We make small FPV aircraft and sell them through hobby dealers. Their customers film indoors and close to people, and ask for a small ducted camera quadcopter (a cinewhoop) to which they add their own video gear and battery.

1. Volume is 1,500 a year. Works cost is to stay under 110 euros without battery and video gear, so that dealers can sell at about 200.
2. Take-off mass is to stay under 250 g, the legal threshold, with a 95 g pack and 40 g of video gear.
3. With the pack strapped on, it fits in 150 x 150 x 75 mm, video antennas apart.
4. It uses the 2-inch four-blade propellers that dealers stock: 50.8 mm across, 1.5 mm bore, two M2 screws 5 mm apart. The blades are shielded from the side all round.
5. Full thrust is at least three times take-off weight. It flies 0.08 h (4.8 minutes) at a mean 90 W from a 14.8 V, 850 mAh pack of 60 x 30 x 28 mm with an XT30 plug.
6. A 30 N knock on the rim, the camera's cover or the rear breaks nothing, and the blades don't touch their guard. A hand presses the pack down with 50 N.
7. It takes a camera 20 mm wide, held by M2 side screws and tilted 0 to 30 degrees; a video unit of up to 33.5 x 33.5 x 14.5 mm with M2 holes on a 25.5 mm square; and two antennas with 3 mm stems.
8. The motors are of our own build, so that dealers can stock their parts. They mount by four M2 screws on a 9 mm circle.
9. The motors stop when the 2.4 GHz radio link is lost.
10. A dealer can change a cracked guard without soldering.

Our trade is small precision parts in metal and plastic. We have no dust extraction for cutting fibre composites, and no coil winder.

# The design

## What 250 grams leaves

Pack and video gear take 135 g, so the craft may weigh 115 g. At the full 250 g the weight is 2.45 N. Three times that, over four rotors, is 1.84 N each; I design for 2 N. A 30 N knock is about 12 times that weight.

## Where pack, video unit and rotors go

| Choice | Option | Result at the brief's limits |
|---|---|---|
| Rotors | Motors on top of the frame, pulling | The lips leave a free circle of 32 mm between the rings, so a 60 x 30 mm pack needs a second deck. Thrust pulls on the shaft's clip. |
| | **Motors under the frame, pushing** | One plate carries the motors and board below and the pack above. Thrust presses the bell onto its bearing. |
| Video unit | On the plate, under the pack | The craft would stand on the guard's feet, yet reach 75.7 mm before any deck for the pack. Over 75. |
| | **In a cage under the rings, rising between them** | 67 mm high with the pack. |
| Rotor spacing | 85 mm, which fills the 150 mm width | Arms 1.29 times as long, with 0.47 of the stiffness. |
| | **66 mm** | 4 mm between the guard's rims, and 131 mm wide. |
| Electronics | Flight controller and four speed controllers apart | Five boards to buy, mount and wire. |
| | **One board** | Chosen for the cost aim. |

The 35 mm board hangs on silicone grommets, turned 45 degrees. Its rounded corners then pass the standoffs with 1.4 mm to spare.

## A plate without carbon

Carbon sheet is the usual answer, but we can't cut it. Moulded nylon has about 1/24 of aluminium's modulus, so a solid arm would have to be 5.7 mm thick to match the pocketed one below. I choose 7075-T6, 2.5 mm thick, with pockets 2 mm deep underneath.

Each diagonal arm is 5.9 mm wide. Its pocket leaves a 0.5 mm skin and two 0.87 mm rims: 43% of the solid section, with 48% of its stiffness. At 2 N thrust and a 23.5 mm lever, the stress is 47 N mm x 1.58 / 3.73 mm⁴ = 20 MPa, even without the side spar that also reaches each motor.

## Keeping blades and people apart

The guard is one polycarbonate moulding of four rings. Each ring is 8 mm high and covers the whole height of the blades. The bore is 53.6 mm at its narrow lower edge, which leaves about 1.5 mm round the tips. Walls are 1.45 mm, and flared lips 61 mm across lead the air in.

With the lip alone, about 19 N would bend a ring onto the blades, by estimate. So a flat rim, 1.45 mm thick, runs round each lip. It sits off centre: it adds 2.2 mm at the craft's corner, about 1.2 mm where the bridges meet the ring, and only 0.2 mm toward the middle, where wires pass. The section's second moment of area grows from about 10 to at least 23 mm⁴ on the free outer side, so the ring should take 19 x 2.3 = 44 N. The four rims weigh 1.5 g.

Five standoffs stand in sockets with 0.05 mm play a side, so the rings stay centred on the propellers. Four M2 x 22 screws clamp cage and guard to the standoffs in one stack, and their heads are the skids. The guard's feet end 5.8 mm above the ground and catch the craft when it tips.

## Four rotors, no gears

**Need.** In a duct, the ideal power for 2 N through a 50.8 mm disc is T^1.5 / (2√(ρA)) = 29 W. At an assumed 60% of ideal that is 48 W, or 7.6 mN m at 60,000 rpm. Hover at 238 g takes 0.58 N a rotor, at 60,000 x √(0.58/2) = 32,000 rpm.

**Motor.** A bought stator, 12 mm across and 5 mm high and wound for 5500 rpm/V, gives 8 mN m lasting and 15 peak. At 1.74 mN m/A that is 4.6 and 8.6 A, within the board's 12 A bridges. Six pole pairs at 1,000 turns a second make 6 kHz, hence laminations of 0.2 mm.

**Bearings.** Two 2 x 5 x 2.5 mm ball bearings sit 7.9 mm apart, centre to centre. A collar on the shaft passes the thrust to the inner ring; a clip and a chosen shim keep 0.05 mm of end play.

**Structure.** The arm carries the steady thrust at 20 MPa, as above; 7075-T6 bears about 160 MPa in fatigue.

## Materials and processes

| Piece | Material | Process | What it asks of the shape |
|---|---|---|---|
| Main plate | 7075-T6 | milled, anodised | all pockets on one side |
| Guard | PC | moulded, two-plate tool | 2 degrees of draft, no undercuts |
| Camera hood | TPU | moulded, three slides | cheeks and room open to the slides |
| Antenna holder | TPU | moulded, drilled | a flat base |
| Rear holder | TPU | moulded | a stepped parting; eyes that strip off their cores |
| Video cage | PA6 | moulded, three slides | openings square to the walls |
| Battery pad | EPDM | die cut | one flat outline |
| Motor base, bell cap | 7075-T6 | turned, milled, anodised | seats cut on the lathe |
| Flux ring | S235 | turned from tube, lacquered | a plain bore |
| Motor shaft | 420 stainless | turned, hardened, ground | ground seats and collar faces |
| Control board | FR4 | eight layers, parts on both sides | solder pads near the edges |

The plastic pieces need five moulds, whose share at 1,500 a year is still to be costed. TPU goes where a knock should bend a piece.

Stators, magnets, bearings, clips, shims, propellers, standoffs, screws, strap, receiver and capacitor are bought.

## Wires in a 10 mm gap

Three 1 mm phase wires run under each arm in a stiff sleeve, whose end passes 1.7 mm over the spinning bell. The 18 AWG battery lead rises through a window in the plate to an XT30 plug that suits the pack's. All four motors at rated torque draw about 4 x 4.6 x 0.74 = 13.6 A from the pack before losses. The controller holds the draw to what the lead bears: 15 A lasting, 30 A for seconds. The capacitor lies in two saddles on the guard. The video harness comes down through a notch in the cage.

## Building it, and changing a guard

1. Press the shaft into the cap, bond ring and magnets, and balance the bell. Press the bearings into the base and fit the stator; then add bell, shim and clip.
2. Stick on the pad. Screw the motors under the plate and fix sleeves and receiver.
3. Solder the leads while the board lies free, then hang it.
4. Fit standoffs, antenna holder, hood, strap and rear holder.
5. Fit the guard, capacitor and cage, and the propellers last.

To change a guard, undo four cage screws, the tail screw and the hood's two nuts, unplug the video unit, and peel the capacitor from its silicone. It passes through the guard's open middle on its leads. A motor change does need soldering.

## Check against the brief

| Need | Verdict |
|---|---|
| Cost under 110 euros | Not costed. One board and a guard tool without slides serve it. Parts, labour and moulds must be summed before release. |
| Under 250 g | To be weighed. The estimate is 90 g, so 225 g at take-off; moulded walls and the aluminium may bring the craft to about 103 g, so 238 g. |
| 150 x 150 x 75 mm | Met: 134 x 131 x 67 |
| Propeller fit; blades shielded | Met: the shaft's tip is 1.5 mm, the cap's M2 holes are 5 mm apart, and the rings reach from 12.5 to 20.5 mm above the ground, the blades at most from 13.1 to 17.1 |
| Three times weight in thrust | To be tested: 8 N would be 3.3 times at 250 g |
| 0.08 h at 90 W | To be tested: 7.2 Wh of the pack's 12.6 |
| 30 N: blades stay clear | To be tested: at 44 N for the whole 1.5 mm gap, 30 N would take up 1.0 mm |
| 30 N: nothing breaks | To be tested on guard, hood and rear holder |
| 50 N on the pack | Pad met: about 0.1 MPa squeezes rubber of some 4 MPa modulus by 3%; plate to be tested |
| Camera, video unit, antennas | Met for antennas, whose 3 mm stems stretch bores of 2.8 mm; not yet shown for the video unit; the camera's fit is to be tested. The hood's two pairs of holes suit cameras 19.5 and 23.3 mm high. Held level, the tall one has its upper back edge 2.2 mm under the hood's skin, so the 1.7 mm wall leaves it 0.5 mm; a roof 1 mm lower would press 0.5 mm into it. The room's corners are rounded to only 0.5 mm, so that a square-edged camera clears them too. The largest video unit clears the guard's bosses by only 0.1 mm, if its corners are rounded to 3 mm, and can shift 0.2 mm in its screw holes. The bosses must be cut back there, and the buyer must be asked for the corner radius. |
| Own motors on a 9 mm circle | Met by four M2 threads in the base, with bought stators |
| Stop on loss of link | Set in the controller; to be tested |
| Guard change without soldering | Met: seven fasteners come off, and the capacitor stays on its leads |

A larger tip gap costs thrust, so the rims must keep the rings off the blades. They need to make each ring at least twice as stiff (30 / 19 = 1.6 times would leave no gap at 30 N), and the guard's bridges, which they don't stiffen, give too. Before release the guard must therefore pass a 30 N knock with the blades turning. An arm should ring near 385 Hz, also an estimate; the rotors pass that at 23,000 rpm, below hover, so it needs a flight test. There is no switch or fuse: pulling the plug is the only hard stop.

design.py (build123d, millimetres) builds the pieces and their assembly, and ends with product, the parts list, where each made piece names the folder of its shop programs. Its other words: bodies: what moves as one, the first standing still; joins: how the copies of a body hold; joints: a tree, each at 0 in the pose drawn; cables: drawn only; order: each copy with the way it comes from, and how far; show: about six seconds of the product at work; yearly: how many are made in a year; spec: the ratings, loads, sizes and flows of such a product; drives: what moves each axis; tools: tool points with their payload; balances: it walks, flies, swims or balances; tolerances: datums, sizes and fits that matter, by piece. Part 1 of 2:

FILE: design.py
"""+x is aft, -y the craft's left."""

from functools import cache
from math import atan2, copysign, cos, degrees, pi, radians, sin, sqrt, tan

from build123d import *


# Layout
ROTOR_XY = 33  # 93 mm motor diagonal
ROTORS = {"front left": (-1, -1), "front right": (-1, 1), "rear right": (1, 1), "rear left": (1, -1)}
POST_R, TAIL_X = 25, 46.8  # four standoffs round the board, and one under the tail
M2, M2_PITCH, M2_CLEAR, M2_LOOSE, M2_HEAD_D, M2_HEAD_H = 2, 0.4, 2.2, 2.4, 3.8, 2
POSTS = [(-POST_R, 0), (0, POST_R), (POST_R, 0), (0, -POST_R)]
TAIL = (TAIL_X, 0)

# Guard
RING_Z, RING_H, BORE_R, RING_WALL = 12.5, 8, 26.8, 1.45  # 1.5 between the throat and the blades' tips; walls thick enough to fill
LIP_R, LIP_T, LIP_LAND, FLARE_H = 30.5, 1.4, 1.4, 4.5
RIM_R, RIM_SHIFT = 31.7, 0.7  # a flat rim round each lip, set outward along x and y, stiffens the ring against knocks
DRAFT, POLISHED_DRAFT = 2, 0.6  # frosted walls; feet and holes
GUARD_TOP = RING_Z + RING_H
FOOT_H, FOOT_ROOT_W, FOOT_TIP_W, FOOT_ROOT_R, FOOT_TIP_R = 6.7, 11, 8.4, 4, 2.5
SIDE_BRIDGE_Y, SIDE_BRIDGE_R, END_BRIDGE_X, END_BRIDGE_Z, BRIDGE_LIP, BRIDGE_BLEND_R = 49.2, 33, 58.7, 14.6, 0.4, 20  # the bridges' outer faces
WEB_T, ROOT_R, DECK_T, DECK_R = 1.8, 0.6, 1.5, 21.5
BOSS_D, HOOD_BOSS_D, POST_RIB_R, CROSS_RIB_X = 5.1, 5.4, 27.6, 45
SOCKET_D, SOCKET_H = 3.6, 1  # the standoffs stand in sockets, which keep the rings centred on the propellers
CAMERA_RELIEF_X0, CAMERA_RELIEF_X1, CAMERA_RELIEF_H = -47, -32, 1.5  # room for the heel of a tall camera
WIRE_NOTCH_Y, WIRE_NOTCH_W, WIRE_NOTCH_H = 3.7, 1.7, 2.6  # open ways for the capacitor's leads
HOOD_SCREW_X, HOOD_SCREW_Y = -56.8, 9.75
HOOD_SCREWS = [(HOOD_SCREW_X, -HOOD_SCREW_Y), (HOOD_SCREW_X, HOOD_SCREW_Y)]
BRIDGE_HOLES = [(side * x, y) for x, y in HOOD_SCREWS for side in (1, -1)]

# Standoffs and main plate
STANDOFF_D, STANDOFF_L, STANDOFF_Z = 3.5, 11, GUARD_TOP - SOCKET_H
PLATE_Z, PLATE_T = STANDOFF_Z + STANDOFF_L, 2.5
PLATE_TOP = PLATE_Z + PLATE_T
MOTOR_PCD = 9  # four M2 on a 9 mm circle: the mount of 11xx to 14xx motors
SHAFT_HOLE_D, CLIP_RELIEF_D, CLIP_RELIEF_H = 3.2, 4.8, 1.2  # relief for the shaft's clip
CENTRE_HOLE_D, SPARE_HOLE_D, SPARE_HOLE_RS = 12, 1.8, (10, 12.75)
STRAP_SLOT_X, STRAP_SLOT_W, STRAP_SLOT_L = 14.8, 2, 12.4
COAX_SLOT_X, COAX_SLOT_L, COAX_SLOT_W = 30.4, 8, 3.6  # way for the video antennas' cables
MOTOR_PAD = [(35.6, -28.2, 3), (41, -33, 2.3), (36.7, -36.7, 5), (33, -41, 2.3), (29.3, -36.7, 5), (25.6, -33.2, 2.3), (25.4, -29.6, 4), (8.6, -12.8, 6.5)]  # x, y, corner radius
PLATE_NOSE, PLATE_SIDE, PLATE_TAIL = [(-28.2, -5, 4)], [(0, -31, 2.5)], [(31.2, -7.2, 4), (49.3, -2.1, 2)]
FRONT_WINDOW = [(-29.6, -25.4, 0.9), (-13.6, -9.4, 1.5), (-18, -6.2, 2.5), (-22.4, -5.6, 2)]
REAR_WINDOW = [(31.8, -27.6, 0.9), (15.6, -11.4, 1.5), (19.5, -7.2, 3), (26.6, -7.2, 3)]
# Pockets in the plate's underside leave rims of 0.9, lands at all screws and ribs for the lead sleeves, so that aluminium comes near the weight of carbon
POCKET_H, POCKET_R, ARM_POCKET_W, ARM_POCKETS = 2, 0.9, 4.2, [(25.2, 31), (32.2, 38.6)]  # from, to along the arm
HUB_POCKET = [(0.4, -6.9, POCKET_R), (0.4, -15.6, POCKET_R), (12.6, -15.6, 6), (15.5, -18.5, POCKET_R), (18.5, -15.5, POCKET_R), (12.9, -9.9, 2), (12.9, -0.4, POCKET_R), (6.9, -0.4, POCKET_R), (6.9, -6.9, 5.5)]
SIDE_POCKETS = [[(-25.9, -12.5, POCKET_R), (-29.7, -12.5, POCKET_R), (-33.9, -25.9, POCKET_R), (-30.8, -25.9, POCKET_R)], [(29, -13, POCKET_R), (31.5, -13, POCKET_R), (34.1, -25.6, POCKET_R), (32.1, -25.6, POCKET_R)],
                [(-16.8, -2.5, POCKET_R), (-22.6, -2.5, POCKET_R), (-22.6, -4.8, POCKET_R), (-16.8, -4.8, POCKET_R)], [(16.8, -2.5, POCKET_R), (27.4, -2.5, POCKET_R), (27.4, -6.2, POCKET_R), (16.8, -6.2, POCKET_R)]]
TAIL_POCKET = [(33.4, -5.6, POCKET_R), (44.2, -2.6, POCKET_R)]

# Motor, measured along its shaft from the mounting face
BASE_T, BASE_D, BASE_COVE_R, BASE_COVE_AT = 2.5, 12.4, 3, 7.2
COLLAR_D, TUBE_D, TUBE_H, TUBE_BORE = 6.6, 6, 10.4, 4.2
BEARING_BORE, BEARING_D, BEARING_W, BEARING_RACE_D, BEARING_FIT, BALL_D, BALL_PCD = 2, 5, 2.5, 3, 0.01, 0.8, 3.4  # MR52ZZ: a light press, against a shoulder
STATOR_Z, STATOR_D, STATOR_H, YOKE_D, TEETH, TOOTH_W, SHOE_T, SLOT_GAP = 4.6, 12, 5, 7.5, 9, 1.2, 0.5, 1
LAMINATION_T = 0.2  # the stator is a stack of insulated sheets, thin enough for its flux to alternate at 6 kHz
COIL_R0, COIL_R1, COIL_W0, COIL_W1, COIL_END = 3.85, 5.35, 2.5, 3.3, 0.8
JOINTS_D, JOINTS_H = 10, 0.9  # the sleeved joints between coils and leads lie in a ring round the collar
AIR_GAP, POLES, MAGNET_W, GLUE = 0.2, 12, 2.7, 0.02
COMB_H, COMB_SLOT = 1, 2.75  # twelve teeth on the cap's spigot space the magnets within 0.025
BELL_D, BELL_BORE, BELL_Z, BELL_H = 15.6, 14.6, 3.9, 7.7
SHIM_D, SHIM_T, END_PLAY = 3, 0.2, 0.05  # each motor takes the shim of 0.1 to 0.3, in steps of 0.05, that leaves it this play
SHAFT_COLLAR_T = 0.5  # the cap is pressed home on this collar, which passes the thrust to the bearing's inner ring
CAP_Z, CAP_SEAT_Z, CAP_TOP = TUBE_H + SHAFT_COLLAR_T, BELL_Z + BELL_H, 13.4
SPIGOT_Z, SPIGOT_D, SPIGOT_BORE = STATOR_Z + STATOR_H, BELL_BORE - GLUE, 13  # the thin ring slips on and is bonded
CAP_RIM_H, CAP_CONE_D, CAP_BOSS_D, CAP_BOSS_H = 0.5, 12, 8, 0.4
HOLLOW_D, HOLLOW_H = 8, 0.7  # the spokes are hollowed from the hub to the spigot
CAP_WINDOWS, WINDOW_R, WINDOW_D, NOTCH_Z, NOTCH_W, NOTCH_SLANT, NOTCH_START = 6, 5.25, 2.2, 12.1, 3.175, 30, 0.45  # slanted notches, as wide as a 1/8 inch cutter
SHAFT_D, SHAFT_TIP_D, SHAFT_TAIL, SHAFT_TIP, SHAFT_FIT, SHAFT_PLAY = 2, 1.5, 1.3, 16.4, 0.012, 0.006  # pressed in the cap with retaining compound, sliding in the bearings
GROOVE_D, GROOVE_W, CLIP_T, CLIP_D = 1.5, 0.5, 0.4, 4  # DIN 6799 1.5
CLIP_Z = -SHIM_T - END_PLAY - CLIP_T
LEAD_IN = 0.15

PROP_D, PROP_PITCH, BLADES, HUB_D, HUB_H, PROP_SCREW_PITCH = 50.8, 46, 4, 8.6, 4, 5
PROP_SCREW_L, BUTTON_D, BUTTON_H = 6, 3.5, 1.2  # button heads keep the rotors light
BLADE_ROWS = [(3.6, 3, 0.9), (7, 4.4, 0.8), (12, 5.8, 0.7), (17, 5.9, 0.6), (21.5, 4.9, 0.5), (24, 3.5, 0.45), (PROP_D / 2 - 0.05, 1.8, 0.4)]  # radius, chord, thickness

# Control board, turned 45 degrees on the 25.5 mm whoop pattern
BOARD_W, BOARD_R, BOARD_T, BOARD_Z, BOARD_PITCH, BOARD_HOLE_D, BOARD_TURN = 35, 7, 1.6, 25.5, 25.5, 3, 45  # the corners float 1.4 clear of the standoffs
BOARD_TOP = BOARD_Z + BOARD_T
BOARD_SCREW_R = BOARD_PITCH / sqrt(2)
BOARD_SCREWS = [(-BOARD_SCREW_R, 0), (0, BOARD_SCREW_R), (BOARD_SCREW_R, 0), (0, -BOARD_SCREW_R)]
GROMMET_D, GROMMET_FOOT = 4.8, 1.1
PAD_IN, PHASE_PADS = 16.2, (2.7, 5.6, 8.5)  # solder pads, from the board's middle and along its edges
BOARD_EDGES = {"rear right": (0, 1), "front right": (90, -1), "front left": (180, 1), "rear left": (270, -1)}  # each motor's edge, and the way its pads run
BATTERY_PADS, BATTERY_HOLE_D, PHASE_HOLE_D = {"plus": (7.4, -15.5), "minus": (3.2, -15.5)}, 1.8, 0.8
CAN_PADS, VIDEO_SOCKET, RECEIVER_SOCKET, SOCKET_HEIGHT = [(4.2, -11.2), (2.2, -11.2)], (0, 0), (6.55, -4.2), 4.25  # wired from below; JST SH sockets

# Battery pad and strap
PAD_W, PAD_T, PAD_HOLE_D, PAD_CORNER_R, PAD_NOTCH_W, PAD_NOTCH_R, PAD_EDGE_R = 27.4, 3, 12.6, 15.7, 4.2, 9.4, 1
STRAP_W, STRAP_T, STITCH_PITCH, CROSS_SEAM_AT = 10, 1.5, 3, (-16.1, 39.6)
LOOP_WIRE, LOOP_LOW, LOOP_HIGH = 1.4, (-14, 45.4), (-18.4, 50.1)

# Camera hood for a camera 20 wide, which a side screw in each cheek clamps at 0 to 30 degrees up. The front holes take one 19.5 high that hangs 4 above its middle,
# the rear ones one 23.3 high that hangs 8 above its middle; its back may lie 7 or 6 behind the screws
HOOD_W, HOOD_WALL, HOOD_EDGE_R, HOOD_INSIDE_R = 23.6, 1.7, 3, 0.5  # tight corners, for cameras with square edges
HOOD_BLEND_X0, HOOD_BLEND_X1 = -54.2, -50.2  # where the cheeks grow out of the foot
HOOD_LIP_T, HOOD_LIP_X0, HOOD_LIP_X1 = 0.9, -49.5, -54.5  # the walls thin out toward the mouth
HOOD_BACK = [(-19.5, 29), (-22.2, 33.6), (-26.6, 40.7), (-31.4, 45.9), (-41.3, 50.3), (-49, 52.5), (-62, 55.6)]  # 0.5 clear of the tall camera's upper back edge
CAMERA_HOLES, CAMERA_SPOT_D, CAMERA_SPOT_H = [(-38, 39.9), (-42.9, 38.3)], 4.6, 0.6
HOOD_FOOT_T, HOOD_FOOT_X0, HOOD_FOOT_X1, HOOD_SLOT_L, NOSE_TAB_T, NOSE_TAB_X = 2.8, -59.3, -52, 1, 1.2, -28.4
EAR_ROWS = [(40.5, -35.6, 7.2, 5, 4.2), (45, -36.2, 7.3, 5.1, 4.4), (49, -37, 7.2, 4.2, 3.8), (52.5, -37.6, 7.2, 2.7, 2.4), (55.2, -38.2, 7.2, 1, 0.9)]  # z, x, y, half length, half width

# Antenna holder, for two antennas with 3 mm stems
HOLDER_T = 2.1
HOLDER_OUTLINE = [(22.2, -3, 2), (28, -3, 1), (29, -6.4, 1.5), (35, -6.4, 4), (49.2, -2.1, 2)]
MAST_D, MAST_BORE, MAST_ROOT, MAST_LEAN, MAST_SPREAD, MAST_L = 5.6, 2.8, (30.4, 2.2), 28.5, 24, 16.4  # the bores stretch and grip the stems

# Rear holder with the receiver's T antenna
FORK_TOP, FORK_ARM_W, FORK_KNEE, FORK_COLLAR_D = 24.1, 2.6, (63, 9.4), 6.4
FORK_GRIP, FORK_HEEL = 0.2, (59.6, 18.4)  # collar and eyes are so much tighter than standoff and antenna; a heel on each leg bears on the rear bridge
DIPOLE_X, DIPOLE_Z, DIPOLE_L, DIPOLE_D, DIPOLE_TIP_D, DIPOLE_TIP_L, DIPOLE_EYE_D = 66.4, 16.8, 50, 1.6, 2.7, 7.5, 4

# Capacitor between the rear rings, and the receiver under the tail
CAN_D, CAN_L, CAN_X, CAN_Z, CAN_LEAD_PITCH, SADDLE_XS = 10, 12.5, 30, 12.2, 5, (34, 39.5)
RECEIVER_X, RECEIVER_L, RECEIVER_W, RECEIVER_T = 38.3, 11, 10, 2.6

# Video cage for a unit of up to 33.5 x 33.5 x 14.5, with corners of R3 and holes on a 25.5 mm square
CAGE_W, CAGE_ROOM, CAGE_ROOM_R, CAGE_Z, CAGE_FLOOR, CAGE_POST_D, CAGE_POST_TOP_D = 36.5, 34.4, 3.5, 1.7, 1, 6, 7.2  # at the floor
CAGE_TOP, VIDEO_PITCH, FLOOR_SLOT_L, FLOOR_SLOT_W, FLOOR_SLOT_PITCH = RING_Z, 25.5, 18.6, 3.2, 4.8
VIDEO_PAD_D, VIDEO_PAD_H, VIDEO_SINK_H = 6, 0.5, 0.7  # the unit stands on four pads, and the heads of its screws stay 0.4 off the ground
HARNESS_NOTCH_W = 10  # in the rear left wall
CAGE_VENTS = [(3, 7.8, 6), (5.8, 7.8, 6), (8.4, 8.6, 4)]  # x, z, length

# Battery lead with its XT30 plug, and the sleeves of the phase wires
PLUG_AT, PLUG_HEADING, PLUG_RISE = (39.8, -30.6, 44.9), -38, 26
PLUG_W, PLUG_T, PLUG_L, PLUG_PITCH, SHRINK_D, SHRINK_L, LEAD_D = 10.2, 5.2, 10.5, 5, 3.4, 11, 2.4
SLEEVE_R0, SLEEVE_R1, SLEEVE_R2, SLEEVE_W, SLEEVE_H, SLEEVE_TAIL_H, PHASE_D = 22.5, 32.5, 39.6, 4.4, 3.2, 2.2, 1  # the tail passes 1.7 over the bell's rim

BELOW = (Align.CENTER, Align.CENTER, Align.MAX)
ABOVE = (Align.CENTER, Align.CENTER, Align.MIN)
FLIP = Rot(180, 0, 0)
ROTOR_CENTRES = [(sx * ROTOR_XY, sy * ROTOR_XY) for sx, sy in ROTORS.values()]


def rounded(corners):
    """A face through corners (x, y, radius)."""
    with BuildSketch(mode=Mode.PRIVATE) as sketch:
        with BuildLine():
            FilletPolyline([c[:2] for c in corners], radius=[c[2] for c in corners], close=True)
        make_face()
    return sketch.face()


def both_sides(corners):
    """The left half of an outline, and its mirror image back to the start."""
    return corners + [(x, -y, r) for x, y, r in reversed(corners)]


def sharp_corners(sketch):
    """The vertices at which the outlines of a sketch kink."""
    loops = [wire.order_edges() for wire in sketch.wires()]
    kinks = [b @ 0 for edges in loops for a, b in zip([edges[-1], *edges], edges) if (a % 1).dot(b % 0) < 0.999]
    return [v for v in sketch.vertices() if any((kink - v.center()).length < 0.001 for kink in kinks)]


def turned(points):
    """The half section (radius, z) of a round piece."""
    with BuildSketch(Plane.XZ, mode=Mode.PRIVATE) as sketch:
        Polygon(*points, align=None)
    return sketch.sketch


def lean(height, angle=DRAFT):
    return height * tan(radians(angle))


# ---------------------------------------------------------------- guard

@cache
def duct_air():
    """The air in one ring: a drafted throat under a flared inlet."""
    throat_z, mouth_r = GUARD_TOP - FLARE_H, LIP_R - LIP_LAND
    with BuildPart() as air:
        with BuildSketch(Plane.XZ):
            with BuildLine():
                throat = Line((BORE_R, RING_Z), (BORE_R + lean(throat_z - RING_Z), throat_z))
                TangentArc(throat @ 1, (mouth_r, GUARD_TOP), tangent=throat % 1)
                Polyline((mouth_r, GUARD_TOP), (0, GUARD_TOP), (0, RING_Z), throat @ 0)
            make_face()
        revolve(axis=Axis.Z)
    return air.part


@cache
def ring_lip():
    """The flare that grows out of one ring's wall."""
    throat_z = GUARD_TOP - FLARE_H
    root = (BORE_R + RING_WALL + lean(throat_z - RING_Z) - 0.03, throat_z)
    with BuildPart() as lip:
        with BuildSketch(Plane.XZ):
            with BuildLine():
                TangentArc(root, (LIP_R - 0.3, GUARD_TOP - LIP_T), tangent=(lean(1), 1))
                Polyline((LIP_R - 0.3, GUARD_TOP - LIP_T), (LIP_R, GUARD_TOP - LIP_T + 0.2), (LIP_R, GUARD_TOP), (0, GUARD_TOP), (0, throat_z), root)
            make_face()
        revolve(axis=Axis.Z)
    return lip.part


@cache
def guard_foot():
    """One foot, on the +x side of a ring."""
    outer_r, tip_z, thin = BORE_R + RING_WALL, RING_Z - FOOT_H, lean(FOOT_H, POLISHED_DRAFT)
    with BuildPart() as foot:
        revolve(turned([(BORE_R, RING_Z), (outer_r, RING_Z), (outer_r - thin, tip_z), (BORE_R + thin, tip_z)]), Axis.Z)
        half = [(-FOOT_ROOT_W, RING_Z + 1, 0), (-FOOT_ROOT_W, RING_Z, 0), (-FOOT_ROOT_W / 2, RING_Z, FOOT_ROOT_R), (-FOOT_TIP_W / 2, tip_z, FOOT_TIP_R)]
        extrude(Plane.YZ * rounded(half + [(-y, z, r) for y, z, r in reversed(half)]), LIP_R, dir=(1, 0, 0), mode=Mode.INTERSECT)
    return foot.part


def guard_plan():
    """The rings as discs, and the walls and bosses between them, at the top of their draft."""
    with BuildSketch(mode=Mode.PRIVATE) as plan:
        with GridLocations(0, 2 * (SIDE_BRIDGE_Y + SIDE_BRIDGE_R), 1, 2):
            Circle(SIDE_BRIDGE_R + WEB_T)
            Circle(SIDE_BRIDGE_R, mode=Mode.SUBTRACT)
        Rectangle(ROTOR_XY, 2 * END_BRIDGE_X, mode=Mode.INTERSECT)
        with GridLocations(2 * END_BRIDGE_X - WEB_T, 0, 2, 1):
            Rectangle(WEB_T, 2 * ROTOR_XY)
        with PolarLocations(POST_RIB_R, 4):
            Rectangle(WEB_T, ROTOR_XY)
        with Locations(*[(x, 0) for x in (-CROSS_RIB_X, *SADDLE_XS, TAIL_X)]):
            Rectangle(WEB_T, ROTOR_XY)
        for places, d in (([*POSTS, TAIL], BOSS_D), (BRIDGE_HOLES, HOOD_BOSS_D), (ROTOR_CENTRES, 2 * (BORE_R + RING_WALL + lean(RING_H)))):
            with Locations(*places):
                Circle(d / 2)
        fillet([v for v in sharp_corners(plan) if abs(v.X) > END_BRIDGE_X - 0.01 and abs(v.Y) > HOOD_SCREW_Y + HOOD_BOSS_D], BRIDGE_BLEND_R)
        fillet(sharp_corners(plan), ROOT_R)
    return plan.face()


def guard_seats():
    """What the mould's upper half sinks into the guard: the standoffs' sockets, and the hollow under the camera."""
    with BuildPart(mode=Mode.PRIVATE) as seats:
        with Locations(*[(x, y, GUARD_TOP) for x, y in [*POSTS, TAIL]]):
            Cone(SOCKET_D / 2, SOCKET_D / 2 + lean(SOCKET_H), SOCKET_H, align=BELOW)
        floor, ramp = GUARD_TOP - CAMERA_RELIEF_H, 2 * CAMERA_RELIEF_H
        hollow = rounded([(CAMERA_RELIEF_X0 - ramp, GUARD_TOP, 0), (CAMERA_RELIEF_X0, floor, 3), (CAMERA_RELIEF_X1, floor, 3), (CAMERA_RELIEF_X1 + ramp, GUARD_TOP, 0)])
        extrude(Plane.XZ * hollow, ROTOR_XY / 2, both=True)
    return seats.part


@cache
def make_guard():
    with BuildPart() as guard:
        extrude(Pos(0, 0, RING_Z) * guard_plan(), RING_H)
        draft(guard.faces() - guard.faces().filter_by(Axis.Z), Plane.XY.offset(GUARD_TOP), -DRAFT)
        with BuildSketch(Plane.XY.offset(RING_Z)):
            with GridLocations(2 * END_BRIDGE_X, 0, 2, 1):
                Rectangle(2 * HOOD_BOSS_D, 2 * ROTOR_XY)
            with Locations(*[(x, 0) for x in SADDLE_XS]):
                Rectangle(3 * WEB_T, ROTOR_XY)
            with Locations(*ROTOR_CENTRES):
                Circle(BORE_R + RING_WALL + lean(RING_H), mode=Mode.SUBTRACT)
        extrude(amount=END_BRIDGE_Z - RING_Z, mode=Mode.SUBTRACT)
        with Locations((CAN_X + CAN_L / 2, 0, CAN_Z)):
            Cylinder(CAN_D / 2 + GLUE, CAN_L, rotation=(0, 90, 0), mode=Mode.SUBTRACT)
        with BuildSketch(Plane.YZ.offset(POST_RIB_R)), Locations((0, RING_Z)), GridLocations(2 * WIRE_NOTCH_Y, 0, 2, 1):
            SlotOverall(2 * WIRE_NOTCH_H, WIRE_NOTCH_W, rotation=90)
        extrude(amount=WEB_T + ROOT_R, both=True, mode=Mode.SUBTRACT)
        # Lips, and the band that carries them along the bridges
        with Locations(*ROTOR_CENTRES):
            add(ring_lip())
        with Locations(*[(x + copysign(RIM_SHIFT, x), y + copysign(RIM_SHIFT, y), GUARD_TOP) for x, y in ROTOR_CENTRES]):
            Cylinder(RIM_R, RING_WALL, align=BELOW)
        with BuildSketch(Plane.XY.offset(GUARD_TOP)):
            with BuildSketch(mode=Mode.PRIVATE) as sides:
                with GridLocations(0, 2 * (SIDE_BRIDGE_Y + SIDE_BRIDGE_R), 1, 2):
                    Circle(SIDE_BRIDGE_R + WEB_T / 2)
                    Circle(SIDE_BRIDGE_R - BRIDGE_LIP, mode=Mode.SUBTRACT)
                Rectangle(ROTOR_XY, 2 * END_BRIDGE_X, mode=Mode.INTERSECT)
            add(sides.sketch)
            # Decks under the hood's foot and the rear holder, and at the standoffs
            with PolarLocations(END_BRIDGE_X + BRIDGE_LIP, 2):
                Rectangle(HOOD_BOSS_D, 2 * ROTOR_XY - 10, align=(Align.MAX, Align.CENTER))
            with PolarLocations(DECK_R, 4):
                Rectangle(POST_RIB_R - DECK_R, ROTOR_XY / 2, align=(Align.MIN, Align.CENTER))
        extrude(amount=-DECK_T)
        with Locations(*ROTOR_CENTRES):
            add(duct_air(), mode=Mode.SUBTRACT)
        add(guard_seats(), mode=Mode.SUBTRACT)
        with Locations(*[(x, y, RING_Z) for x, y in [*POSTS, TAIL, *BRIDGE_HOLES]]):
            Cone(M2_CLEAR / 2 + lean(RING_H, POLISHED_DRAFT), M2_CLEAR / 2, RING_H, align=ABOVE, mode=Mode.SUBTRACT)
        with PolarLocations(ROTOR_XY * sqrt(2), 4, start_angle=45):
            add(guard_foot())
    return guard.part


# ---------------------------------------------------------------- frame

MOTOR_SCREWS = [(x + dx * MOTOR_PCD / 2, y + dy * MOTOR_PCD / 2) for x, y in ROTOR_CENTRES for dx, dy in ((1, 0), (0, 1), (-1, 0), (0, -1))]
PLATE_SCREWS = [*MOTOR_SCREWS, *POSTS, TAIL, *BOARD_SCREWS]
SPARE_HOLES = [(sx * r / sqrt(2), sy * r / sqrt(2)) for sx, sy in ROTORS.values() for r in SPARE_HOLE_RS]


def plate_outline():
    front = [(-x, y, r) for x, y, r in MOTOR_PAD]
    return rounded(both_sides(PLATE_NOSE + front + PLATE_SIDE + MOTOR_PAD[::-1] + PLATE_TAIL))


def plate_windows():
    with BuildSketch(mode=Mode.PRIVATE) as windows:
        for corners in (FRONT_WINDOW, REAR_WINDOW):
            for side in (1, -1):
                add(rounded([(x, side * y, r) for x, y, r in corners]))
        Circle(CENTRE_HOLE_D / 2)
        with Locations((-STRAP_SLOT_X, 0), (STRAP_SLOT_X, 0)):
            SlotOverall(STRAP_SLOT_L, STRAP_SLOT_W, rotation=90)
        with Locations((COAX_SLOT_X, 0)):
            SlotOverall(COAX_SLOT_L, COAX_SLOT_W, rotation=90)
    return windows.sketch


def plate_pockets():
    with BuildSketch(mode=Mode.PRIVATE) as pockets:
        for corners in (HUB_POCKET, [(-x, y, r) for x, y, r in HUB_POCKET], *SIDE_POCKETS):
            for side in (1, -1):
                add(rounded([(x, side * y, r) for x, y, r in corners]))
        add(rounded(both_sides(TAIL_POCKET)))
        for start, end in ARM_POCKETS:
            with PolarLocations((start + end) / 2, 4, start_angle=45):
                RectangleRounded(end - start, ARM_POCKET_W, POCKET_R)
    return pockets.sketch


@cache
def make_main_plate():
    with BuildPart() as plate:
        with BuildSketch():
            add(plate_outline())
            add(plate_windows(), mode=Mode.SUBTRACT)
        extrude(amount=PLATE_T)
        extrude(plate_pockets(), POCKET_H, dir=(0, 0, 1), mode=Mode.SUBTRACT)
        for places, d in ((PLATE_SCREWS, M2_CLEAR), (SPARE_HOLES, SPARE_HOLE_D), (ROTOR_CENTRES, SHAFT_HOLE_D)):
            with Locations(*places):
                Hole(d / 2)
        with Locations(*ROTOR_CENTRES):
            Cylinder(CLIP_RELIEF_D / 2, CLIP_RELIEF_H, align=ABOVE, mode=Mode.SUBTRACT)
    return plate.part


def make_standoff():
    with BuildPart() as standoff:
        Cylinder(STANDOFF_D / 2, STANDOFF_L, align=ABOVE)
        chamfer(standoff.edges().filter_by(GeomType.CIRCLE), 0.1)
        Hole(M2 / 2)
    return standoff.part


def pad_corners():
    """A square with a notch in each cut corner, over the plate's spare holes."""
    shoulder, notch = PAD_W / sqrt(2) - PAD_CORNER_R, PAD_NOTCH_W / 2
    half = [(PAD_CORNER_R, shoulder, PAD_EDGE_R), (PAD_CORNER_R, notch, PAD_EDGE_R), (PAD_NOTCH_R, notch, notch - 0.1)]
    corner = [(x, -y, r) for x, y, r in half] + half[::-1]
    return [(*list(Vector(x, y).rotate(Axis.Z, 45 + 90 * k))[:2], r) for k in range(4) for x, y, r in corner]


@cache
def make_battery_pad():
    with BuildPart() as pad:
        extrude(rounded(pad_corners()), PAD_T, dir=(0, 0, 1))
        Hole(PAD_HOLE_D / 2)
    return pad.part


# ---------------------------------------------------------------- hood, holders and cage

def hood_body(inset, radius):
    """The hood's rounded back and roof, so much under its skin."""
    with BuildPart(mode=Mode.PRIVATE) as body:
        with BuildSketch(Plane.XZ):
            with BuildLine():
                skin = Spline(*HOOD_BACK, mode=Mode.PRIVATE)
                back = Spline(*[skin @ (k / 12) + (skin % (k / 12)).rotate(Axis.Z, 90) * inset for k in range(13)])
                Polyline(back @ 1, ((back @ 1).X, RING_Z - inset), ((back @ 0).X, RING_Z - inset), back @ 0)
            make_face()
        extrude(amount=HOOD_W / 2 - inset, both=True)
        fillet(body.edges().filter_by(GeomType.BSPLINE), radius)
    return body.part


@cache
def hood_room():
    """The room for the camera, which widens toward the mouth."""
    inner, lip = HOOD_W / 2 - HOOD_WALL, HOOD_W / 2 - HOOD_LIP_T
    mouth = rounded(both_sides([(HOOD_LIP_X0, 0.2 - inner, 0), (HOOD_LIP_X1, -lip - 0.1, 0), (HOOD_FOOT_X0, -lip - 0.1, 0)]))
    with BuildPart(mode=Mode.PRIVATE) as room:
        extrude(Pos(0, 0, GUARD_TOP + HOOD_FOOT_T) * mouth, 40, dir=(0, 0, 1))
        add(hood_body(HOOD_LIP_T, HOOD_EDGE_R - HOOD_LIP_T), mode=Mode.INTERSECT)
        add(hood_body(HOOD_WALL, HOOD_INSIDE_R))
    return room.part


def hood_well():
    """The way down to the screw in the plate's nose."""
    with BuildPart(mode=Mode.PRIVATE) as well:
        with BuildSketch(Plane.XY.offset(PLATE_TOP + NOSE_TAB_T)), Locations((POSTS[0][0] + 3, 0)):
            SlotCenterToCenter(6, M2_HEAD_D + 0.7)
        extrude(amount=10, taper=-POLISHED_DRAFT)
    return well.part


def hood_ear():
    with BuildPart(mode=Mode.PRIVATE) as ear:
        for z, x, y, half_l, half_w in EAR_ROWS:
            with BuildSketch(Plane.XY.offset(z)), Locations((x, y)):
                Ellipse(half_l, half_w)
        loft()
        # The ear's flat, hollowed front
        front = Plane((-40.2, EAR_ROWS[0][2], 48.5), x_dir=(0, -1, 0), z_dir=(-1, 0, 0.16))
        split(bisect_by=front, keep=Keep.BOTTOM)
        with BuildSketch(front):
            Polygon((-1.7, 0.2), (1.7, 0.2), (0, 4.6), align=None)
        extrude(amount=-1.2, taper=20, mode=Mode.SUBTRACT)
    return ear.part


@cache
def make_camera_hood():
    foot_top, inner = GUARD_TOP + HOOD_FOOT_T, HOOD_W / 2 - HOOD_WALL
    with BuildPart() as hood:
        add(hood_body(0, HOOD_EDGE_R))
        for ear in (hood_ear(), mirror(hood_ear(), Plane.XZ, mode=Mode.PRIVATE)):
            add(ear)
        add(hood_room(), mode=Mode.SUBTRACT)
        # Outline of the cheeks
        with BuildSketch(Plane.XZ):
            with BuildLine():
                Polyline((-31, PLATE_TOP), (-20, PLATE_TOP), (-20, 57), (-43, 57), (-48, 52.6), (-54.4, 49.2))
                Spline((-54.4, 49.2), (-53.9, 44.4), (-54.8, 36.3), (-56.2, 31.6), (-57.9, 29.3))
                Polyline((-57.9, 29.3), (-56.7, 26.2), (-54.6, 25.5), (-54.6, GUARD_TOP + 1.4))
                Spline((-54.6, GUARD_TOP + 1.4), (-50, 21.5), (-47, 22.5), (-43.8, 26.5), (-40.5, 30.4), (-36, 31.7), (-31, PLATE_TOP))
            make_face()
        extrude(amount=HOOD_W, both=True, mode=Mode.INTERSECT)
        # Foot on the front bridge, blended into the cheeks
        with BuildSketch(Plane.XY.offset(GUARD_TOP)):
            with Locations(((HOOD_FOOT_X0 + HOOD_FOOT_X1) / 2, 0)):
                RectangleRounded(HOOD_FOOT_X1 - HOOD_FOOT_X0, HOOD_W + 0.6, 1.5)
            with Locations((HOOD_FOOT_X0 - 59.2, 0)):
                Circle(60, mode=Mode.SUBTRACT)
        extrude(amount=HOOD_FOOT_T)
        for side in (1, -1):
            blend = [(inner + 1.2, foot_top - 1.7, 0), (inner + 1.2, foot_top + 4, 0), (inner + 0.6, foot_top + 4, 0), (inner + 0.6, foot_top - 0.1, 3.8), (inner - 4, foot_top - 0.1, 0), (inner - 4, foot_top - 1.7, 0)]
            extrude(Plane.YZ.offset(HOOD_BLEND_X0) * rounded([(side * y, z, r) for y, z, r in blend]), HOOD_BLEND_X1 - HOOD_BLEND_X0, dir=(1, 0, 0))
        # Tab on the plate's nose, with a well for its screw
        with BuildSketch(Plane.XY.offset(PLATE_TOP)), Locations(((NOSE_TAB_X - 23) / 2, 0)):
            Rectangle(-NOSE_TAB_X - 23, 2 * (inner - 2.5))
        extrude(amount=NOSE_TAB_T)
        add(hood_well(), mode=Mode.SUBTRACT)
        with Locations((*POSTS[0], PLATE_TOP + NOSE_TAB_T)):
            Cylinder(M2_LOOSE / 2, NOSE_TAB_T, align=BELOW, mode=Mode.SUBTRACT)
        # Short slots let the foot screws slide in under the cheeks
        for x, y in HOOD_SCREWS:
            with BuildSketch(Plane.XY.offset(GUARD_TOP)), Locations((x, y - copysign(HOOD_SLOT_L / 2, y))):
                SlotCenterToCenter(HOOD_SLOT_L, M2_LOOSE, rotation=90)
            extrude(amount=HOOD_FOOT_T, mode=Mode.SUBTRACT)
        # Camera screw holes
        for side in (1, -1):
            for x, z in CAMERA_HOLES:
                with Locations(Plane((x, side * HOOD_W / 2, z), z_dir=(0, side, 0))):
                    CounterBoreHole(M2_LOOSE / 2, CAMERA_SPOT_D / 2, CAMERA_SPOT_H, HOOD_WALL + 1)
    return hood.part


MASTS = [Plane((MAST_ROOT[0], side * MAST_ROOT[1], 0), z_dir=(tan(radians(MAST_LEAN)), side * tan(radians(MAST_SPREAD)), 1)) for side in (1, -1)]


@cache
def antenna_holder_blank():
    with BuildPart() as holder:
        extrude(rounded(both_sides(HOLDER_OUTLINE)), HOLDER_T, dir=(0, 0, 1))
        with Locations(*MASTS):
            Cylinder(MAST_D / 2, MAST_L, align=ABOVE)
        # Web between the tubes, and the gusset behind them
        with BuildSketch(Plane((MAST_ROOT[0], 0, 0), x_dir=(0, 1, 0), z_dir=(1, 0, -tan(radians(MAST_LEAN))))):
            Polygon((-2, 2), (2, 2), (5.6, 11.5), (0, 9.5), (-5.6, 11.5), align=None)
        extrude(amount=1, both=True)
        with BuildSketch(Plane.XZ):
            Polygon((32, 1), (38.6, 1), (38.6, HOLDER_T), (37.4, HOLDER_T + 1), (37.4, 7), (35.5, 8), align=None)
        extrude(amount=2.4, both=True)
        split(bisect_by=Plane.XY, keep=Keep.TOP)
        with Locations(POSTS[2], TAIL):
            Cylinder(M2_CLEAR / 2, HOLDER_T, align=ABOVE, mode=Mode.SUBTRACT)
    return holder.part


def make_antenna_holder():
    with BuildPart() as holder:
        add(antenna_holder_blank())
        with Locations(*MASTS):
            Cylinder(MAST_BORE / 2, 2 * MAST_L + 1, mode=Mode.SUBTRACT)
    return holder.part


@cache
def make_rear_holder():
    knee_x, knee_y = FORK_KNEE
    with BuildPart() as fork:
        # Collar on the tail standoff, and two arms that lie on the rear bridge
        with BuildSketch(Plane.XY.offset(GUARD_TOP)):
            with Locations(TAIL):
                Circle(FORK_COLLAR_D / 2)
            for side in (1, -1):
                SlotArc(Edge.make_line((TAIL_X, side * 1.6), (knee_x - 1.6, side * knee_y)), FORK_ARM_W)
        extrude(amount=FORK_TOP - GUARD_TOP)
        # Legs down behind the bridge, each with an eye for the antenna
        for side in (1, -1):
            with BuildSketch(Plane.XZ.offset(side * knee_y)):
                Polygon((FORK_HEEL[0], FORK_TOP), FORK_HEEL, (FORK_HEEL[0] + 1.6, FORK_HEEL[1]), (DIPOLE_X - 1.6, DIPOLE_Z - 1.2), (DIPOLE_X + 1.6, DIPOLE_Z + 1.2), (knee_x, FORK_TOP), align=None)
                with Locations((DIPOLE_X, DIPOLE_Z)):
                    Circle(DIPOLE_EYE_D / 2)
                    Circle((DIPOLE_D - FORK_GRIP) / 2, mode=Mode.SUBTRACT)
                    Rectangle(DIPOLE_EYE_D, DIPOLE_D - 0.6, rotation=-90, align=(Align.MIN, Align.CENTER), mode=Mode.SUBTRACT)
            extrude(amount=FORK_ARM_W / 2, both=True)
        with Locations((*TAIL, FORK_TOP)):
            CounterSinkHole((STANDOFF_D - FORK_GRIP) / 2, STANDOFF_D / 2 + FORK_GRIP)
    return fork.part


def cage_room():
    with BuildPart(mode=Mode.PRIVATE) as room:
        floor_top = CAGE_Z + CAGE_FLOOR
        with BuildSketch(Plane.XY.offset(floor_top)):
            RectangleRounded(CAGE_ROOM, CAGE_ROOM, CAGE_ROOM_R)
        extrude(amount=CAGE_TOP - floor_top)
        draft(room.faces() - room.faces().filter_by(Axis.Z), Plane.XY.offset(floor_top), -POLISHED_DRAFT)
        fillet(room.edges().group_by(Axis.Z)[0], ROOT_R)
    return room.part


def harness_notch():
    """The way through the rear left wall for the harness and its plug."""
    side = [(CAGE_TOP, -HARNESS_NOTCH_W / 2 - lean(CAGE_TOP - CAGE_Z), 0), (CAGE_Z + CAGE_FLOOR, -HARNESS_NOTCH_W / 2, 0.4)]
    return Plane.XZ.offset(CAGE_W / 2) * rounded(both_sides(side)).rotate(Axis.Z, 90)


@cache
def make_video_cage():
    """Built square to the axes; it is fitted turned like the board."""
    height, floor_top = CAGE_TOP - CAGE_Z, CAGE_Z + CAGE_FLOOR
    with BuildPart() as cage:
        with BuildSketch(Plane.XY.offset(CAGE_Z)) as plan:
            Rectangle(CAGE_W, CAGE_W)
            with PolarLocations(POST_R, 4, start_angle=45):
                Circle(CAGE_POST_D / 2 - 0.1)
            fillet(sharp_corners(plan), 5)
        extrude(amount=height)
        draft(cage.faces() - cage.faces().filter_by(Axis.Z), Plane.XY.offset(CAGE_Z), -POLISHED_DRAFT)
        with Locations((0, 0, CAGE_Z)), PolarLocations(POST_R, 4, start_angle=45):
            Cone(CAGE_POST_D / 2, CAGE_POST_TOP_D / 2, height, align=ABOVE)
            Cone(M2_CLEAR / 2, M2_CLEAR / 2 + lean(height, POLISHED_DRAFT), height, align=ABOVE, mode=Mode.SUBTRACT)
            Cylinder(M2_HEAD_D / 2 + 0.15, M2_HEAD_H - CAGE_Z, align=ABOVE, mode=Mode.SUBTRACT)
        add(cage_room(), mode=Mode.SUBTRACT)
        # Floor: cooling slots and the video unit's seats
        with BuildSketch(), GridLocations(0, FLOOR_SLOT_PITCH, 1, 5):
            SlotOverall(FLOOR_SLOT_L, FLOOR_SLOT_W)
        extrude(amount=floor_top, mode=Mode.SUBTRACT)
        with Locations((0, 0, CAGE_Z)), GridLocations(VIDEO_PITCH, VIDEO_PITCH, 2, 2):
            Cylinder(VIDEO_PAD_D / 2, CAGE_FLOOR + VIDEO_PAD_H, align=ABOVE)
            Cylinder(M2_LOOSE / 2, height, align=ABOVE, mode=Mode.SUBTRACT)
            Cylinder(M2_HEAD_D / 2 + 0.2, VIDEO_SINK_H, align=ABOVE, mode=Mode.SUBTRACT)
        # Front left wall: two windows and three small vents
        with BuildSketch(Plane.YZ.offset(-CAGE_W / 2)):
            with Locations((3, 7.1)), GridLocations(9.7, 0, 2, 1):
                RectangleRounded(8.3, 6, 0.6)
            with Locations((-8.6, 8), (-11.4, 7.6)):
                SlotOverall(2.2, 0.9, rotation=90)
            SlotArc(Edge.make_three_point_arc((-9.2, 5.7), (-10.4, 5.1), (-11.8, 5.6)), 0.8)
        # Rear right wall: a low window for the video unit's card and socket
        with BuildSketch(Plane.YZ.offset(CAGE_W / 2)), Locations((0, 8)):
            RectangleRounded(13, 4.4, 0.6)
        # Front right wall: slanted vents
        with BuildSketch(Plane.XZ.offset(-CAGE_W / 2)):
            Polygon((-1.3, 4.7), (1.3, 4.7), (0, 7.2), align=None)
            for side in (1, -1):
                for x, z, length in CAGE_VENTS:
                    with Locations((side * x, z)):
                        SlotOverall(length, 1.2, rotation=90 + side * 28)
        extrude(amount=2, both=True, mode=Mode.SUBTRACT)
        extrude(harness_notch(), 2, both=True, mode=Mode.SUBTRACT)
    return cage.part


# ---------------------------------------------------------------- motor

def base_outline():
    with BuildSketch(mode=Mode.PRIVATE) as outline:
        Circle(BASE_D / 2)
        with PolarLocations(BASE_COVE_AT, 4, start_angle=45):
            Circle(BASE_COVE_R, mode=Mode.SUBTRACT)
    return outline.face()


@cache
def make_motor_base():
    seat = (BEARING_D - BEARING_FIT) / 2
    with BuildPart() as base:
        revolve(turned([(seat + LEAD_IN, 0), (BASE_D / 2, 0), (BASE_D / 2, BASE_T), (COLLAR_D / 2, BASE_T), (COLLAR_D / 2, STATOR_Z), (TUBE_D / 2, STATOR_Z),
                        (TUBE_D / 2, TUBE_H - LEAD_IN), (TUBE_D / 2 - LEAD_IN, TUBE_H), (seat + LEAD_IN, TUBE_H), (seat, TUBE_H - LEAD_IN), (seat, TUBE_H - BEARING_W),
                        (TUBE_BORE / 2, TUBE_H - BEARING_W), (TUBE_BORE / 2, BEARING_W), (seat, BEARING_W), (seat, LEAD_IN)]), Axis.Z)
        extrude(base_outline(), TUBE_H, mode=Mode.INTERSECT)
        with PolarLocations(MOTOR_PCD / 2, 4):
            Cylinder(M2 / 2, BASE_T, align=ABOVE, mode=Mode.SUBTRACT)
    return base.part


@cache
def make_bell_cap():
    bore, spigot, foot, boss_z = SHAFT_D / 2, SPIGOT_D / 2, SPIGOT_Z - COMB_H, CAP_TOP - CAP_BOSS_H
    with BuildPart() as cap:
        revolve(turned([(bore + LEAD_IN, CAP_Z), (HOLLOW_D / 2, CAP_Z), (HOLLOW_D / 2, CAP_Z + HOLLOW_H), (SPIGOT_BORE / 2, CAP_Z + HOLLOW_H), (SPIGOT_BORE / 2, foot),
                        (spigot - 0.3, foot), (spigot, foot + 0.3), (spigot, CAP_SEAT_Z), (BELL_D / 2, CAP_SEAT_Z), (BELL_D / 2, CAP_SEAT_Z + CAP_RIM_H),
                        (CAP_CONE_D / 2, boss_z), (CAP_BOSS_D / 2 + CAP_BOSS_H, boss_z), (CAP_BOSS_D / 2, CAP_TOP), (bore, CAP_TOP), (bore, CAP_Z + LEAD_IN)]), Axis.Z)
        # The comb: a slot for the end of each magnet
        with Locations((0, 0, SPIGOT_Z)), PolarLocations(SPIGOT_BORE / 2, POLES):
            Box(2, COMB_SLOT, COMB_H, align=BELOW, mode=Mode.SUBTRACT)
        # Cooling windows, each with a notch out to the rim
        with PolarLocations(WINDOW_R, CAP_WINDOWS, start_angle=30):
            Hole(WINDOW_D / 2, 2 * CAP_TOP)
        with BuildSketch(Plane.XY.offset(NOTCH_Z)), PolarLocations(WINDOW_R, CAP_WINDOWS, start_angle=30), Locations(Rot(0, 0, NOTCH_SLANT) * Pos(NOTCH_START + 2, 0)):
            SlotCenterToCenter(4, NOTCH_W)
        extrude(amount=CAP_TOP, mode=Mode.SUBTRACT)
        with GridLocations(PROP_SCREW_PITCH, 0, 2, 1):
            Hole(M2 / 2, 2 * CAP_TOP)
    return cap.part


@cache
def make_flux_ring():
    with BuildPart() as ring:
        revolve(turned([(BELL_BORE / 2, BELL_Z), (BELL_D / 2 - 0.2, BELL_Z), (BELL_D / 2, BELL_Z + 0.2), (BELL_D / 2, CAP_SEAT_Z), (BELL_BORE / 2 + LEAD_IN, CAP_SEAT_Z), (BELL_BORE / 2, CAP_SEAT_Z - LEAD_IN)]), Axis.Z)
    return ring.part


@cache
def make_motor_shaft():
    r, seat, tip, collar = (SHAFT_D - SHAFT_PLAY) / 2, (SHAFT_D + SHAFT_FIT) / 2, SHAFT_TIP_D / 2, BEARING_RACE_D / 2
    with BuildPart() as shaft:
        revolve(turned([(0, -SHAFT_TAIL), (r - 0.2, -SHAFT_TAIL), (r, 0.2 - SHAFT_TAIL), (r, CLIP_Z), (GROOVE_D / 2, CLIP_Z), (GROOVE_D / 2, CLIP_Z + GROOVE_W), (r, CLIP_Z + GROOVE_W),
                        (r, TUBE_H), (collar, TUBE_H), (collar, CAP_Z), (seat, CAP_Z), (seat, CAP_TOP - 0.25), (tip, CAP_TOP), (tip, SHAFT_TIP - 0.2), (tip - 0.2, SHAFT_TIP), (0, SHAFT_TIP)]), Axis.Z)
    return shaft.part


@cache
def make_stator_core():
    with BuildPart() as core:
        with BuildSketch(Plane.XY.offset(STATOR_Z)):
            Circle(STATOR_D / 2)
            Circle(STATOR_D / 2 - SHOE_T, mode=Mode.SUBTRACT)
            with PolarLocations(STATOR_D / 2, TEETH, start_angle=180 / TEETH):
                Rectangle(3 * SHOE_T, SLOT_GAP, mode=Mode.SUBTRACT)
            with PolarLocations((YOKE_D + STATOR_D - SHOE_T) / 4 - 0.1, TEETH):
                Rectangle((STATOR_D - YOKE_D) / 2, TOOTH_W)
            Circle(YOKE_D / 2)
            Circle(TUBE_D / 2 + GLUE, mode=Mode.SUBTRACT)
        extrude(amount=STATOR_H)
    return core.part


@cache
def make_stator_winding():
    """Nine coils, and the ring of wires that joins them in delta."""
    with BuildPart() as coil:
        for r, width in ((COIL_R0, COIL_W0), (COIL_R1, COIL_W1)):
            with BuildSketch(Plane.YZ.offset(r)), Locations((0, STATOR_Z + STATOR_H / 2)):
                RectangleRounded(width, STATOR_H + 2 * COIL_END, 1.1)
        loft()
        with Locations((COIL_R0, 0, STATOR_Z + STATOR_H / 2)):
            Box(STATOR_D, TOOTH_W, STATOR_H, mode=Mode.SUBTRACT)
    with BuildPart() as winding:
        with PolarLocations(0, TEETH):
            add(coil.part)
        revolve(turned([(COIL_R0 - 0.3, STATOR_Z - 0.7), (COIL_R0 + 0.4, STATOR_Z - 0.7), (COIL_R0 + 0.4, STATOR_Z - 0.2), (COIL_R0 - 0.3, STATOR_Z - 0.2)]), Axis.Z)
    return winding.part


def make_lead_joints():
    with BuildPart() as joints:
        with BuildSketch(Plane.XZ), Locations((COLLAR_D / 2 + 0.1, STATOR_Z - COIL_END)):
            RectangleRounded((JOINTS_D - COLLAR_D) / 2 - 0.1, JOINTS_H, 0.4, align=(Align.MIN, Align.MAX))
        revolve(axis=Axis.Z)
    return joints.part


@cache
def make_magnet():
    with BuildPart() as magnet:
        with BuildSketch(Plane.XY.offset(STATOR_Z)):
            Circle(BELL_BORE / 2 - GLUE)
            Circle(STATOR_D / 2 + AIR_GAP, mode=Mode.SUBTRACT)
            Rectangle(BELL_D, MAGNET_W, align=(Align.MIN, Align.CENTER), mode=Mode.INTERSECT)
        extrude(amount=STATOR_H)
    return magnet.part


def sleeve_of(bore, outside, length):
    with BuildPart() as ring:
        Cylinder(outside / 2, length, align=ABOVE)
        Hole(bore / 2)
    return ring.part


def ball_track(grow):
    with BuildSketch(Plane.XZ, mode=Mode.PRIVATE) as track, Locations((BALL_PCD / 2, BEARING_W / 2)):
        Circle(BALL_D / 2 + grow)
    return track.sketch


def make_bearing_inner_ring():
    with BuildPart() as ring:
        add(sleeve_of(BEARING_BORE, BEARING_RACE_D, BEARING_W))
        revolve(ball_track(0.005), Axis.Z, mode=Mode.SUBTRACT)
    return ring.part


def make_bearing_outer_ring():
    # Its two shields and its balls, as one ring, are drawn with it
    with BuildPart() as ring:
        revolve(turned([(BEARING_RACE_D / 2 + 0.03, 0.15), (TUBE_BORE / 2, 0.15), (TUBE_BORE / 2, 0), (BEARING_D / 2, 0), (BEARING_D / 2, BEARING_W),
                        (TUBE_BORE / 2, BEARING_W), (TUBE_BORE / 2, BEARING_W - 0.15), (BEARING_RACE_D / 2 + 0.03, BEARING_W - 0.15)]), Axis.Z)
        revolve(ball_track(0), Axis.Z)
    return ring.part


def make_shim():
    return sleeve_of(SHAFT_D + 0.05, SHIM_D, SHIM_T)

def make_e_clip():
    with BuildPart() as clip:
        with BuildSketch():
            Circle(CLIP_D / 2)
            Circle(GROOVE_D / 2, mode=Mode.SUBTRACT)
            Polygon((0, -0.64), (0.7, -0.64), (CLIP_D / 2, -1), (CLIP_D / 2, 1), (0.7, 0.64), (0, 0.64), align=None, mode=Mode.SUBTRACT)
        extrude(amount=CLIP_T)
    return clip.part


def propeller(hand):
    """Hub face on z = 0, hanging down; hand 1 lifts when it turns anticlockwise seen from above."""
    with BuildPart() as blade:
        for r, chord, thick in BLADE_ROWS:
            pitch = min(degrees(atan2(PROP_PITCH, 2 * pi * r)), 42)
            with BuildSketch(Plane.YZ.offset(r)), Locations(Location((0, -HUB_H / 2), hand * pitch)):
                with BuildLine(mode=Mode.PRIVATE) as foil:
                    ThreePointArc((-chord / 2, 0.1), (0, thick), (chord / 2, 0.1))
                    Polyline((chord / 2, 0.1), (chord / 2, -0.1))
                    ThreePointArc((chord / 2, -0.1), (0, 0.02), (-chord / 2, -0.1))
                    Polyline((-chord / 2, -0.1), (-chord / 2, 0.1))
                add(Face(Wire(foil.edges())))
        loft()
    with BuildPart() as prop:
        Cylinder(HUB_D / 2, HUB_H, align=BELOW)
        with PolarLocations(0, BLADES, start_angle=45):
            add(blade.part)
        Hole(SHAFT_TIP_D / 2)
        with GridLocations(PROP_SCREW_PITCH, 0, 2, 1):
            Hole(M2_CLEAR / 2)
    return prop.part


def make_propeller_ccw():
    return propeller(1)


def make_propeller_cw():
    return propeller(-1)


# ---------------------------------------------------------------- electrics

@cache
def make_control_board():
    with BuildPart() as board:
        with BuildSketch():
            RectangleRounded(BOARD_W, BOARD_W, BOARD_R)
            with GridLocations(BOARD_PITCH, BOARD_PITCH, 2, 2):
                Circle(BOARD_HOLE_D / 2, mode=Mode.SUBTRACT)
            with Locations(*BATTERY_PADS.values()):
                Circle(BATTERY_HOLE_D / 2, mode=Mode.SUBTRACT)
        extrude(amount=BOARD_T)
    return board.part


def make_grommet():
    r, waist, top = GROMMET_D / 2, BOARD_HOLE_D / 2, PLATE_Z - BOARD_Z
    with BuildPart() as grommet:
        revolve(turned([(M2 / 2, -GROMMET_FOOT), (r - 0.3, -GROMMET_FOOT), (r, 0.3 - GROMMET_FOOT), (r, 0), (waist, 0), (waist, BOARD_T), (r, BOARD_T), (r, top - 0.3), (r - 0.3, top), (M2 / 2, top)]), Axis.Z)
    return grommet.part


def plug_section(grow):
    """The XT30's keyed outline: two corners are cut off."""
    w, t = PLUG_W / 2 + grow, PLUG_T / 2 + grow
    return rounded([(-t, -w + 1.2, 0.4), (-t + 1.2, -w, 0.4), (t - 1.2, -w, 0.4), (t, -w + 1.2, 0.4), (t, w, 0.4), (-t, w, 0.4)])


def make_xt30_plug():
    with BuildPart() as plug:
        extrude(plug_section(0), PLUG_L, dir=(0, 0, 1))
        with BuildSketch(Plane.XY.offset(1)):
            Rectangle(PLUG_T + 1, PLUG_W + 1)
            add(plug_section(-0.3), mode=Mode.SUBTRACT)
        extrude(amount=2, mode=Mode.SUBTRACT)
        extrude(Plane.XY.offset(4) * plug_section(-0.6), PLUG_L, dir=(0, 0, 1), mode=Mode.SUBTRACT)
        with GridLocations(0, PLUG_PITCH, 1, 2):
            Hole(1, 2 * PLUG_L)
    return plug.part


def make_xt30_pin():
    with BuildPart() as pin:
        revolve(turned([(0, -3), (LEAD_D / 2, -3), (LEAD_D / 2, 0), (1, 0), (1, PLUG_L - 1.5), (0.6, PLUG_L - 1), (0, PLUG_L - 1)]), Axis.Z)
    return pin.part


def make_heat_shrink():
    with BuildPart() as shrink:
        revolve(turned([(LEAD_D / 2, 0), (SHRINK_D / 2 + 0.3, 0), (SHRINK_D / 2 + 0.3, -3), (SHRINK_D / 2, -5), (SHRINK_D / 2 - 0.15, -SHRINK_L), (LEAD_D / 2, -SHRINK_L)]), Axis.Z)
    return shrink.part


def make_lead_sleeve():
    """Along +x, stuck under an arm from end to end: a stiff guard for the three phase wires, and a tail that ends in a cove of the motor's base."""
    room_w, room_h = 3 * PHASE_D + 0.2, PHASE_D + 0.15
    with BuildPart() as sleeve:
        for start, end, width, height in ((SLEEVE_R0, SLEEVE_R1, SLEEVE_W, SLEEVE_H), (SLEEVE_R1, SLEEVE_R2, SLEEVE_W - 0.3, SLEEVE_TAIL_H)):
            with BuildSketch(Plane.YZ.offset(start)), Locations((0, PLATE_Z - height / 2)):
                RectangleRounded(width, height, 0.7)
            extrude(amount=end - start)
        with BuildSketch(Plane.YZ.offset(SLEEVE_R0)), Locations((0, PLATE_Z - SLEEVE_TAIL_H / 2)):
            RectangleRounded(room_w, room_h, 0.5)
        extrude(amount=SLEEVE_R2 - SLEEVE_R0, mode=Mode.SUBTRACT)
    return sleeve.part


def make_capacitor():
    with BuildPart() as can:
        r = CAN_D / 2
        revolve(turned([(0, 0), (r - 0.3, 0), (r, 0.3), (r, 1), (r - 0.3, 1.4), (r, 1.8), (r, CAN_L - 0.4), (r - 0.4, CAN_L), (0, CAN_L)]), Axis.Z)
    return can.part


def make_receiver():
    with BuildPart() as receiver:
        Box(RECEIVER_L, RECEIVER_W, RECEIVER_T, align=BELOW)
        fillet(receiver.edges().filter_by(Axis.X), 0.8)
    return receiver.part


def make_dipole():
    """The receiver's T antenna, along y."""
    with BuildPart() as dipole:
        Cylinder(DIPOLE_D / 2, DIPOLE_L - DIPOLE_TIP_L, rotation=(90, 0, 0))
        with BuildSketch():
            with GridLocations(0, DIPOLE_L - DIPOLE_TIP_L, 1, 2):
                SlotOverall(DIPOLE_TIP_L, DIPOLE_TIP_D, rotation=90)
            RectangleRounded(DIPOLE_TIP_D + 0.5, 7, 0.8)
            split(bisect_by=Plane.YZ)
        revolve(axis=Axis.Y)
    return dipole.part


def make_video_plug():
    """Six ways at 1 mm pitch."""
    with BuildPart() as plug:
        Box(5, 7, 2.8, align=ABOVE)
        with Locations((-2, 0, 0)):
            Box(1, 9, 2.8, align=ABOVE)
    return plug.part


# ---------------------------------------------------------------- strap and fasteners

def make_battery_strap():
    """Hook-and-loop: sewn round one bar of its loop, down under the plate, up through the loop and back on itself."""
    inner, outer, under = STRAP_SLOT_X - STRAP_T / 2, STRAP_SLOT_X + STRAP_T / 2, PLATE_Z - STRAP_T
    with BuildPart() as strap:
        with BuildSketch(Plane.XZ):
            with BuildLine():
                top = Spline((20.8, 40.4), (19.2, 44.8), (15.6, 50.7), (10.4, 55), (4, 57.2), (-2, 57.1), (-10.5, 55.4), (-19.6, 53.5), (-22.8, 51.9), (-23.3, 49.2), (-20.6, 46.9), (-17.4, 47.7), (-13, 49.7))
                Spline(top @ 1, (-8, 51.5), (-2, 53.2), (5, 52.8), (11.2, 49.2), (15, 43.6), (15.5, 39), (inner, PLATE_TOP + 1.5))
                Polyline((inner, PLATE_TOP + 1.5), (inner, PLATE_Z), (-inner, PLATE_Z), (-inner, PLATE_TOP + 3))
                Spline((-inner, PLATE_TOP + 3), (-13.4, 40.6), (-11.6, 43.8), (-11.6, 46.7), (-13.8, 48.1), (-16.2, 46.6), (-16.7, 43.8), (-16.3, 40.6), (-16.8, 37), (-outer, PLATE_TOP + 1.5))
                FilletPolyline((-outer, PLATE_TOP + 1.5), (-outer, under), (outer, under), (outer, PLATE_TOP + 1.5), radius=STRAP_T)
                Spline((outer, PLATE_TOP + 1.5), (17.7, 37), (18.2, 41.4))
                Polyline((18.2, 41.4), (19.2, 41.4), (19.9, 39.9), top @ 0)
            make_face()
            with Locations(LOOP_LOW):
                Circle(LOOP_WIRE / 2, mode=Mode.SUBTRACT)
            with Locations((LOOP_HIGH[0] - 0.7, LOOP_HIGH[1])):
                SlotCenterToCenter(1.4, LOOP_WIRE, mode=Mode.SUBTRACT)
        extrude(amount=STRAP_W / 2, both=True)
        # A row of stitches along each edge
        count = int(top.length * 0.85 / STITCH_PITCH)
        for k in range(count):
            at, way = top @ ((k + 0.5) * STITCH_PITCH / top.length), top % ((k + 0.5) * STITCH_PITCH / top.length)
            with Locations(Plane((at.X, 0, at.Y), x_dir=(way.X, 0, way.Y), z_dir=(way.Y, 0, -way.X))), GridLocations(0, STRAP_W - 2.4, 1, 2):
                Box(STITCH_PITCH - 1, 0.35, 0.4, mode=Mode.SUBTRACT)
        # The crossed seam that closes the eye
        with BuildSketch(Plane.YZ.offset(CROSS_SEAM_AT[0])), Locations((0, CROSS_SEAM_AT[1])):
            for side in (1, -1):
                Rectangle(STRAP_W - 1.6, 0.35, rotation=side * 40)
        extrude(amount=-STRAP_T, mode=Mode.SUBTRACT)
    return strap.part


def make_strap_loop():
    span = (Vector(*LOOP_HIGH) - Vector(*LOOP_LOW)).length
    half = STRAP_W / 2 + LOOP_WIRE
    with BuildPart() as loop:
        with BuildLine():
            FilletPolyline((0, -half), (span, -half), (span, half), (0, half), radius=1.2, close=True)
        with BuildSketch(Plane.XZ):
            Circle(LOOP_WIRE / 2)
        sweep()
    return loop.part
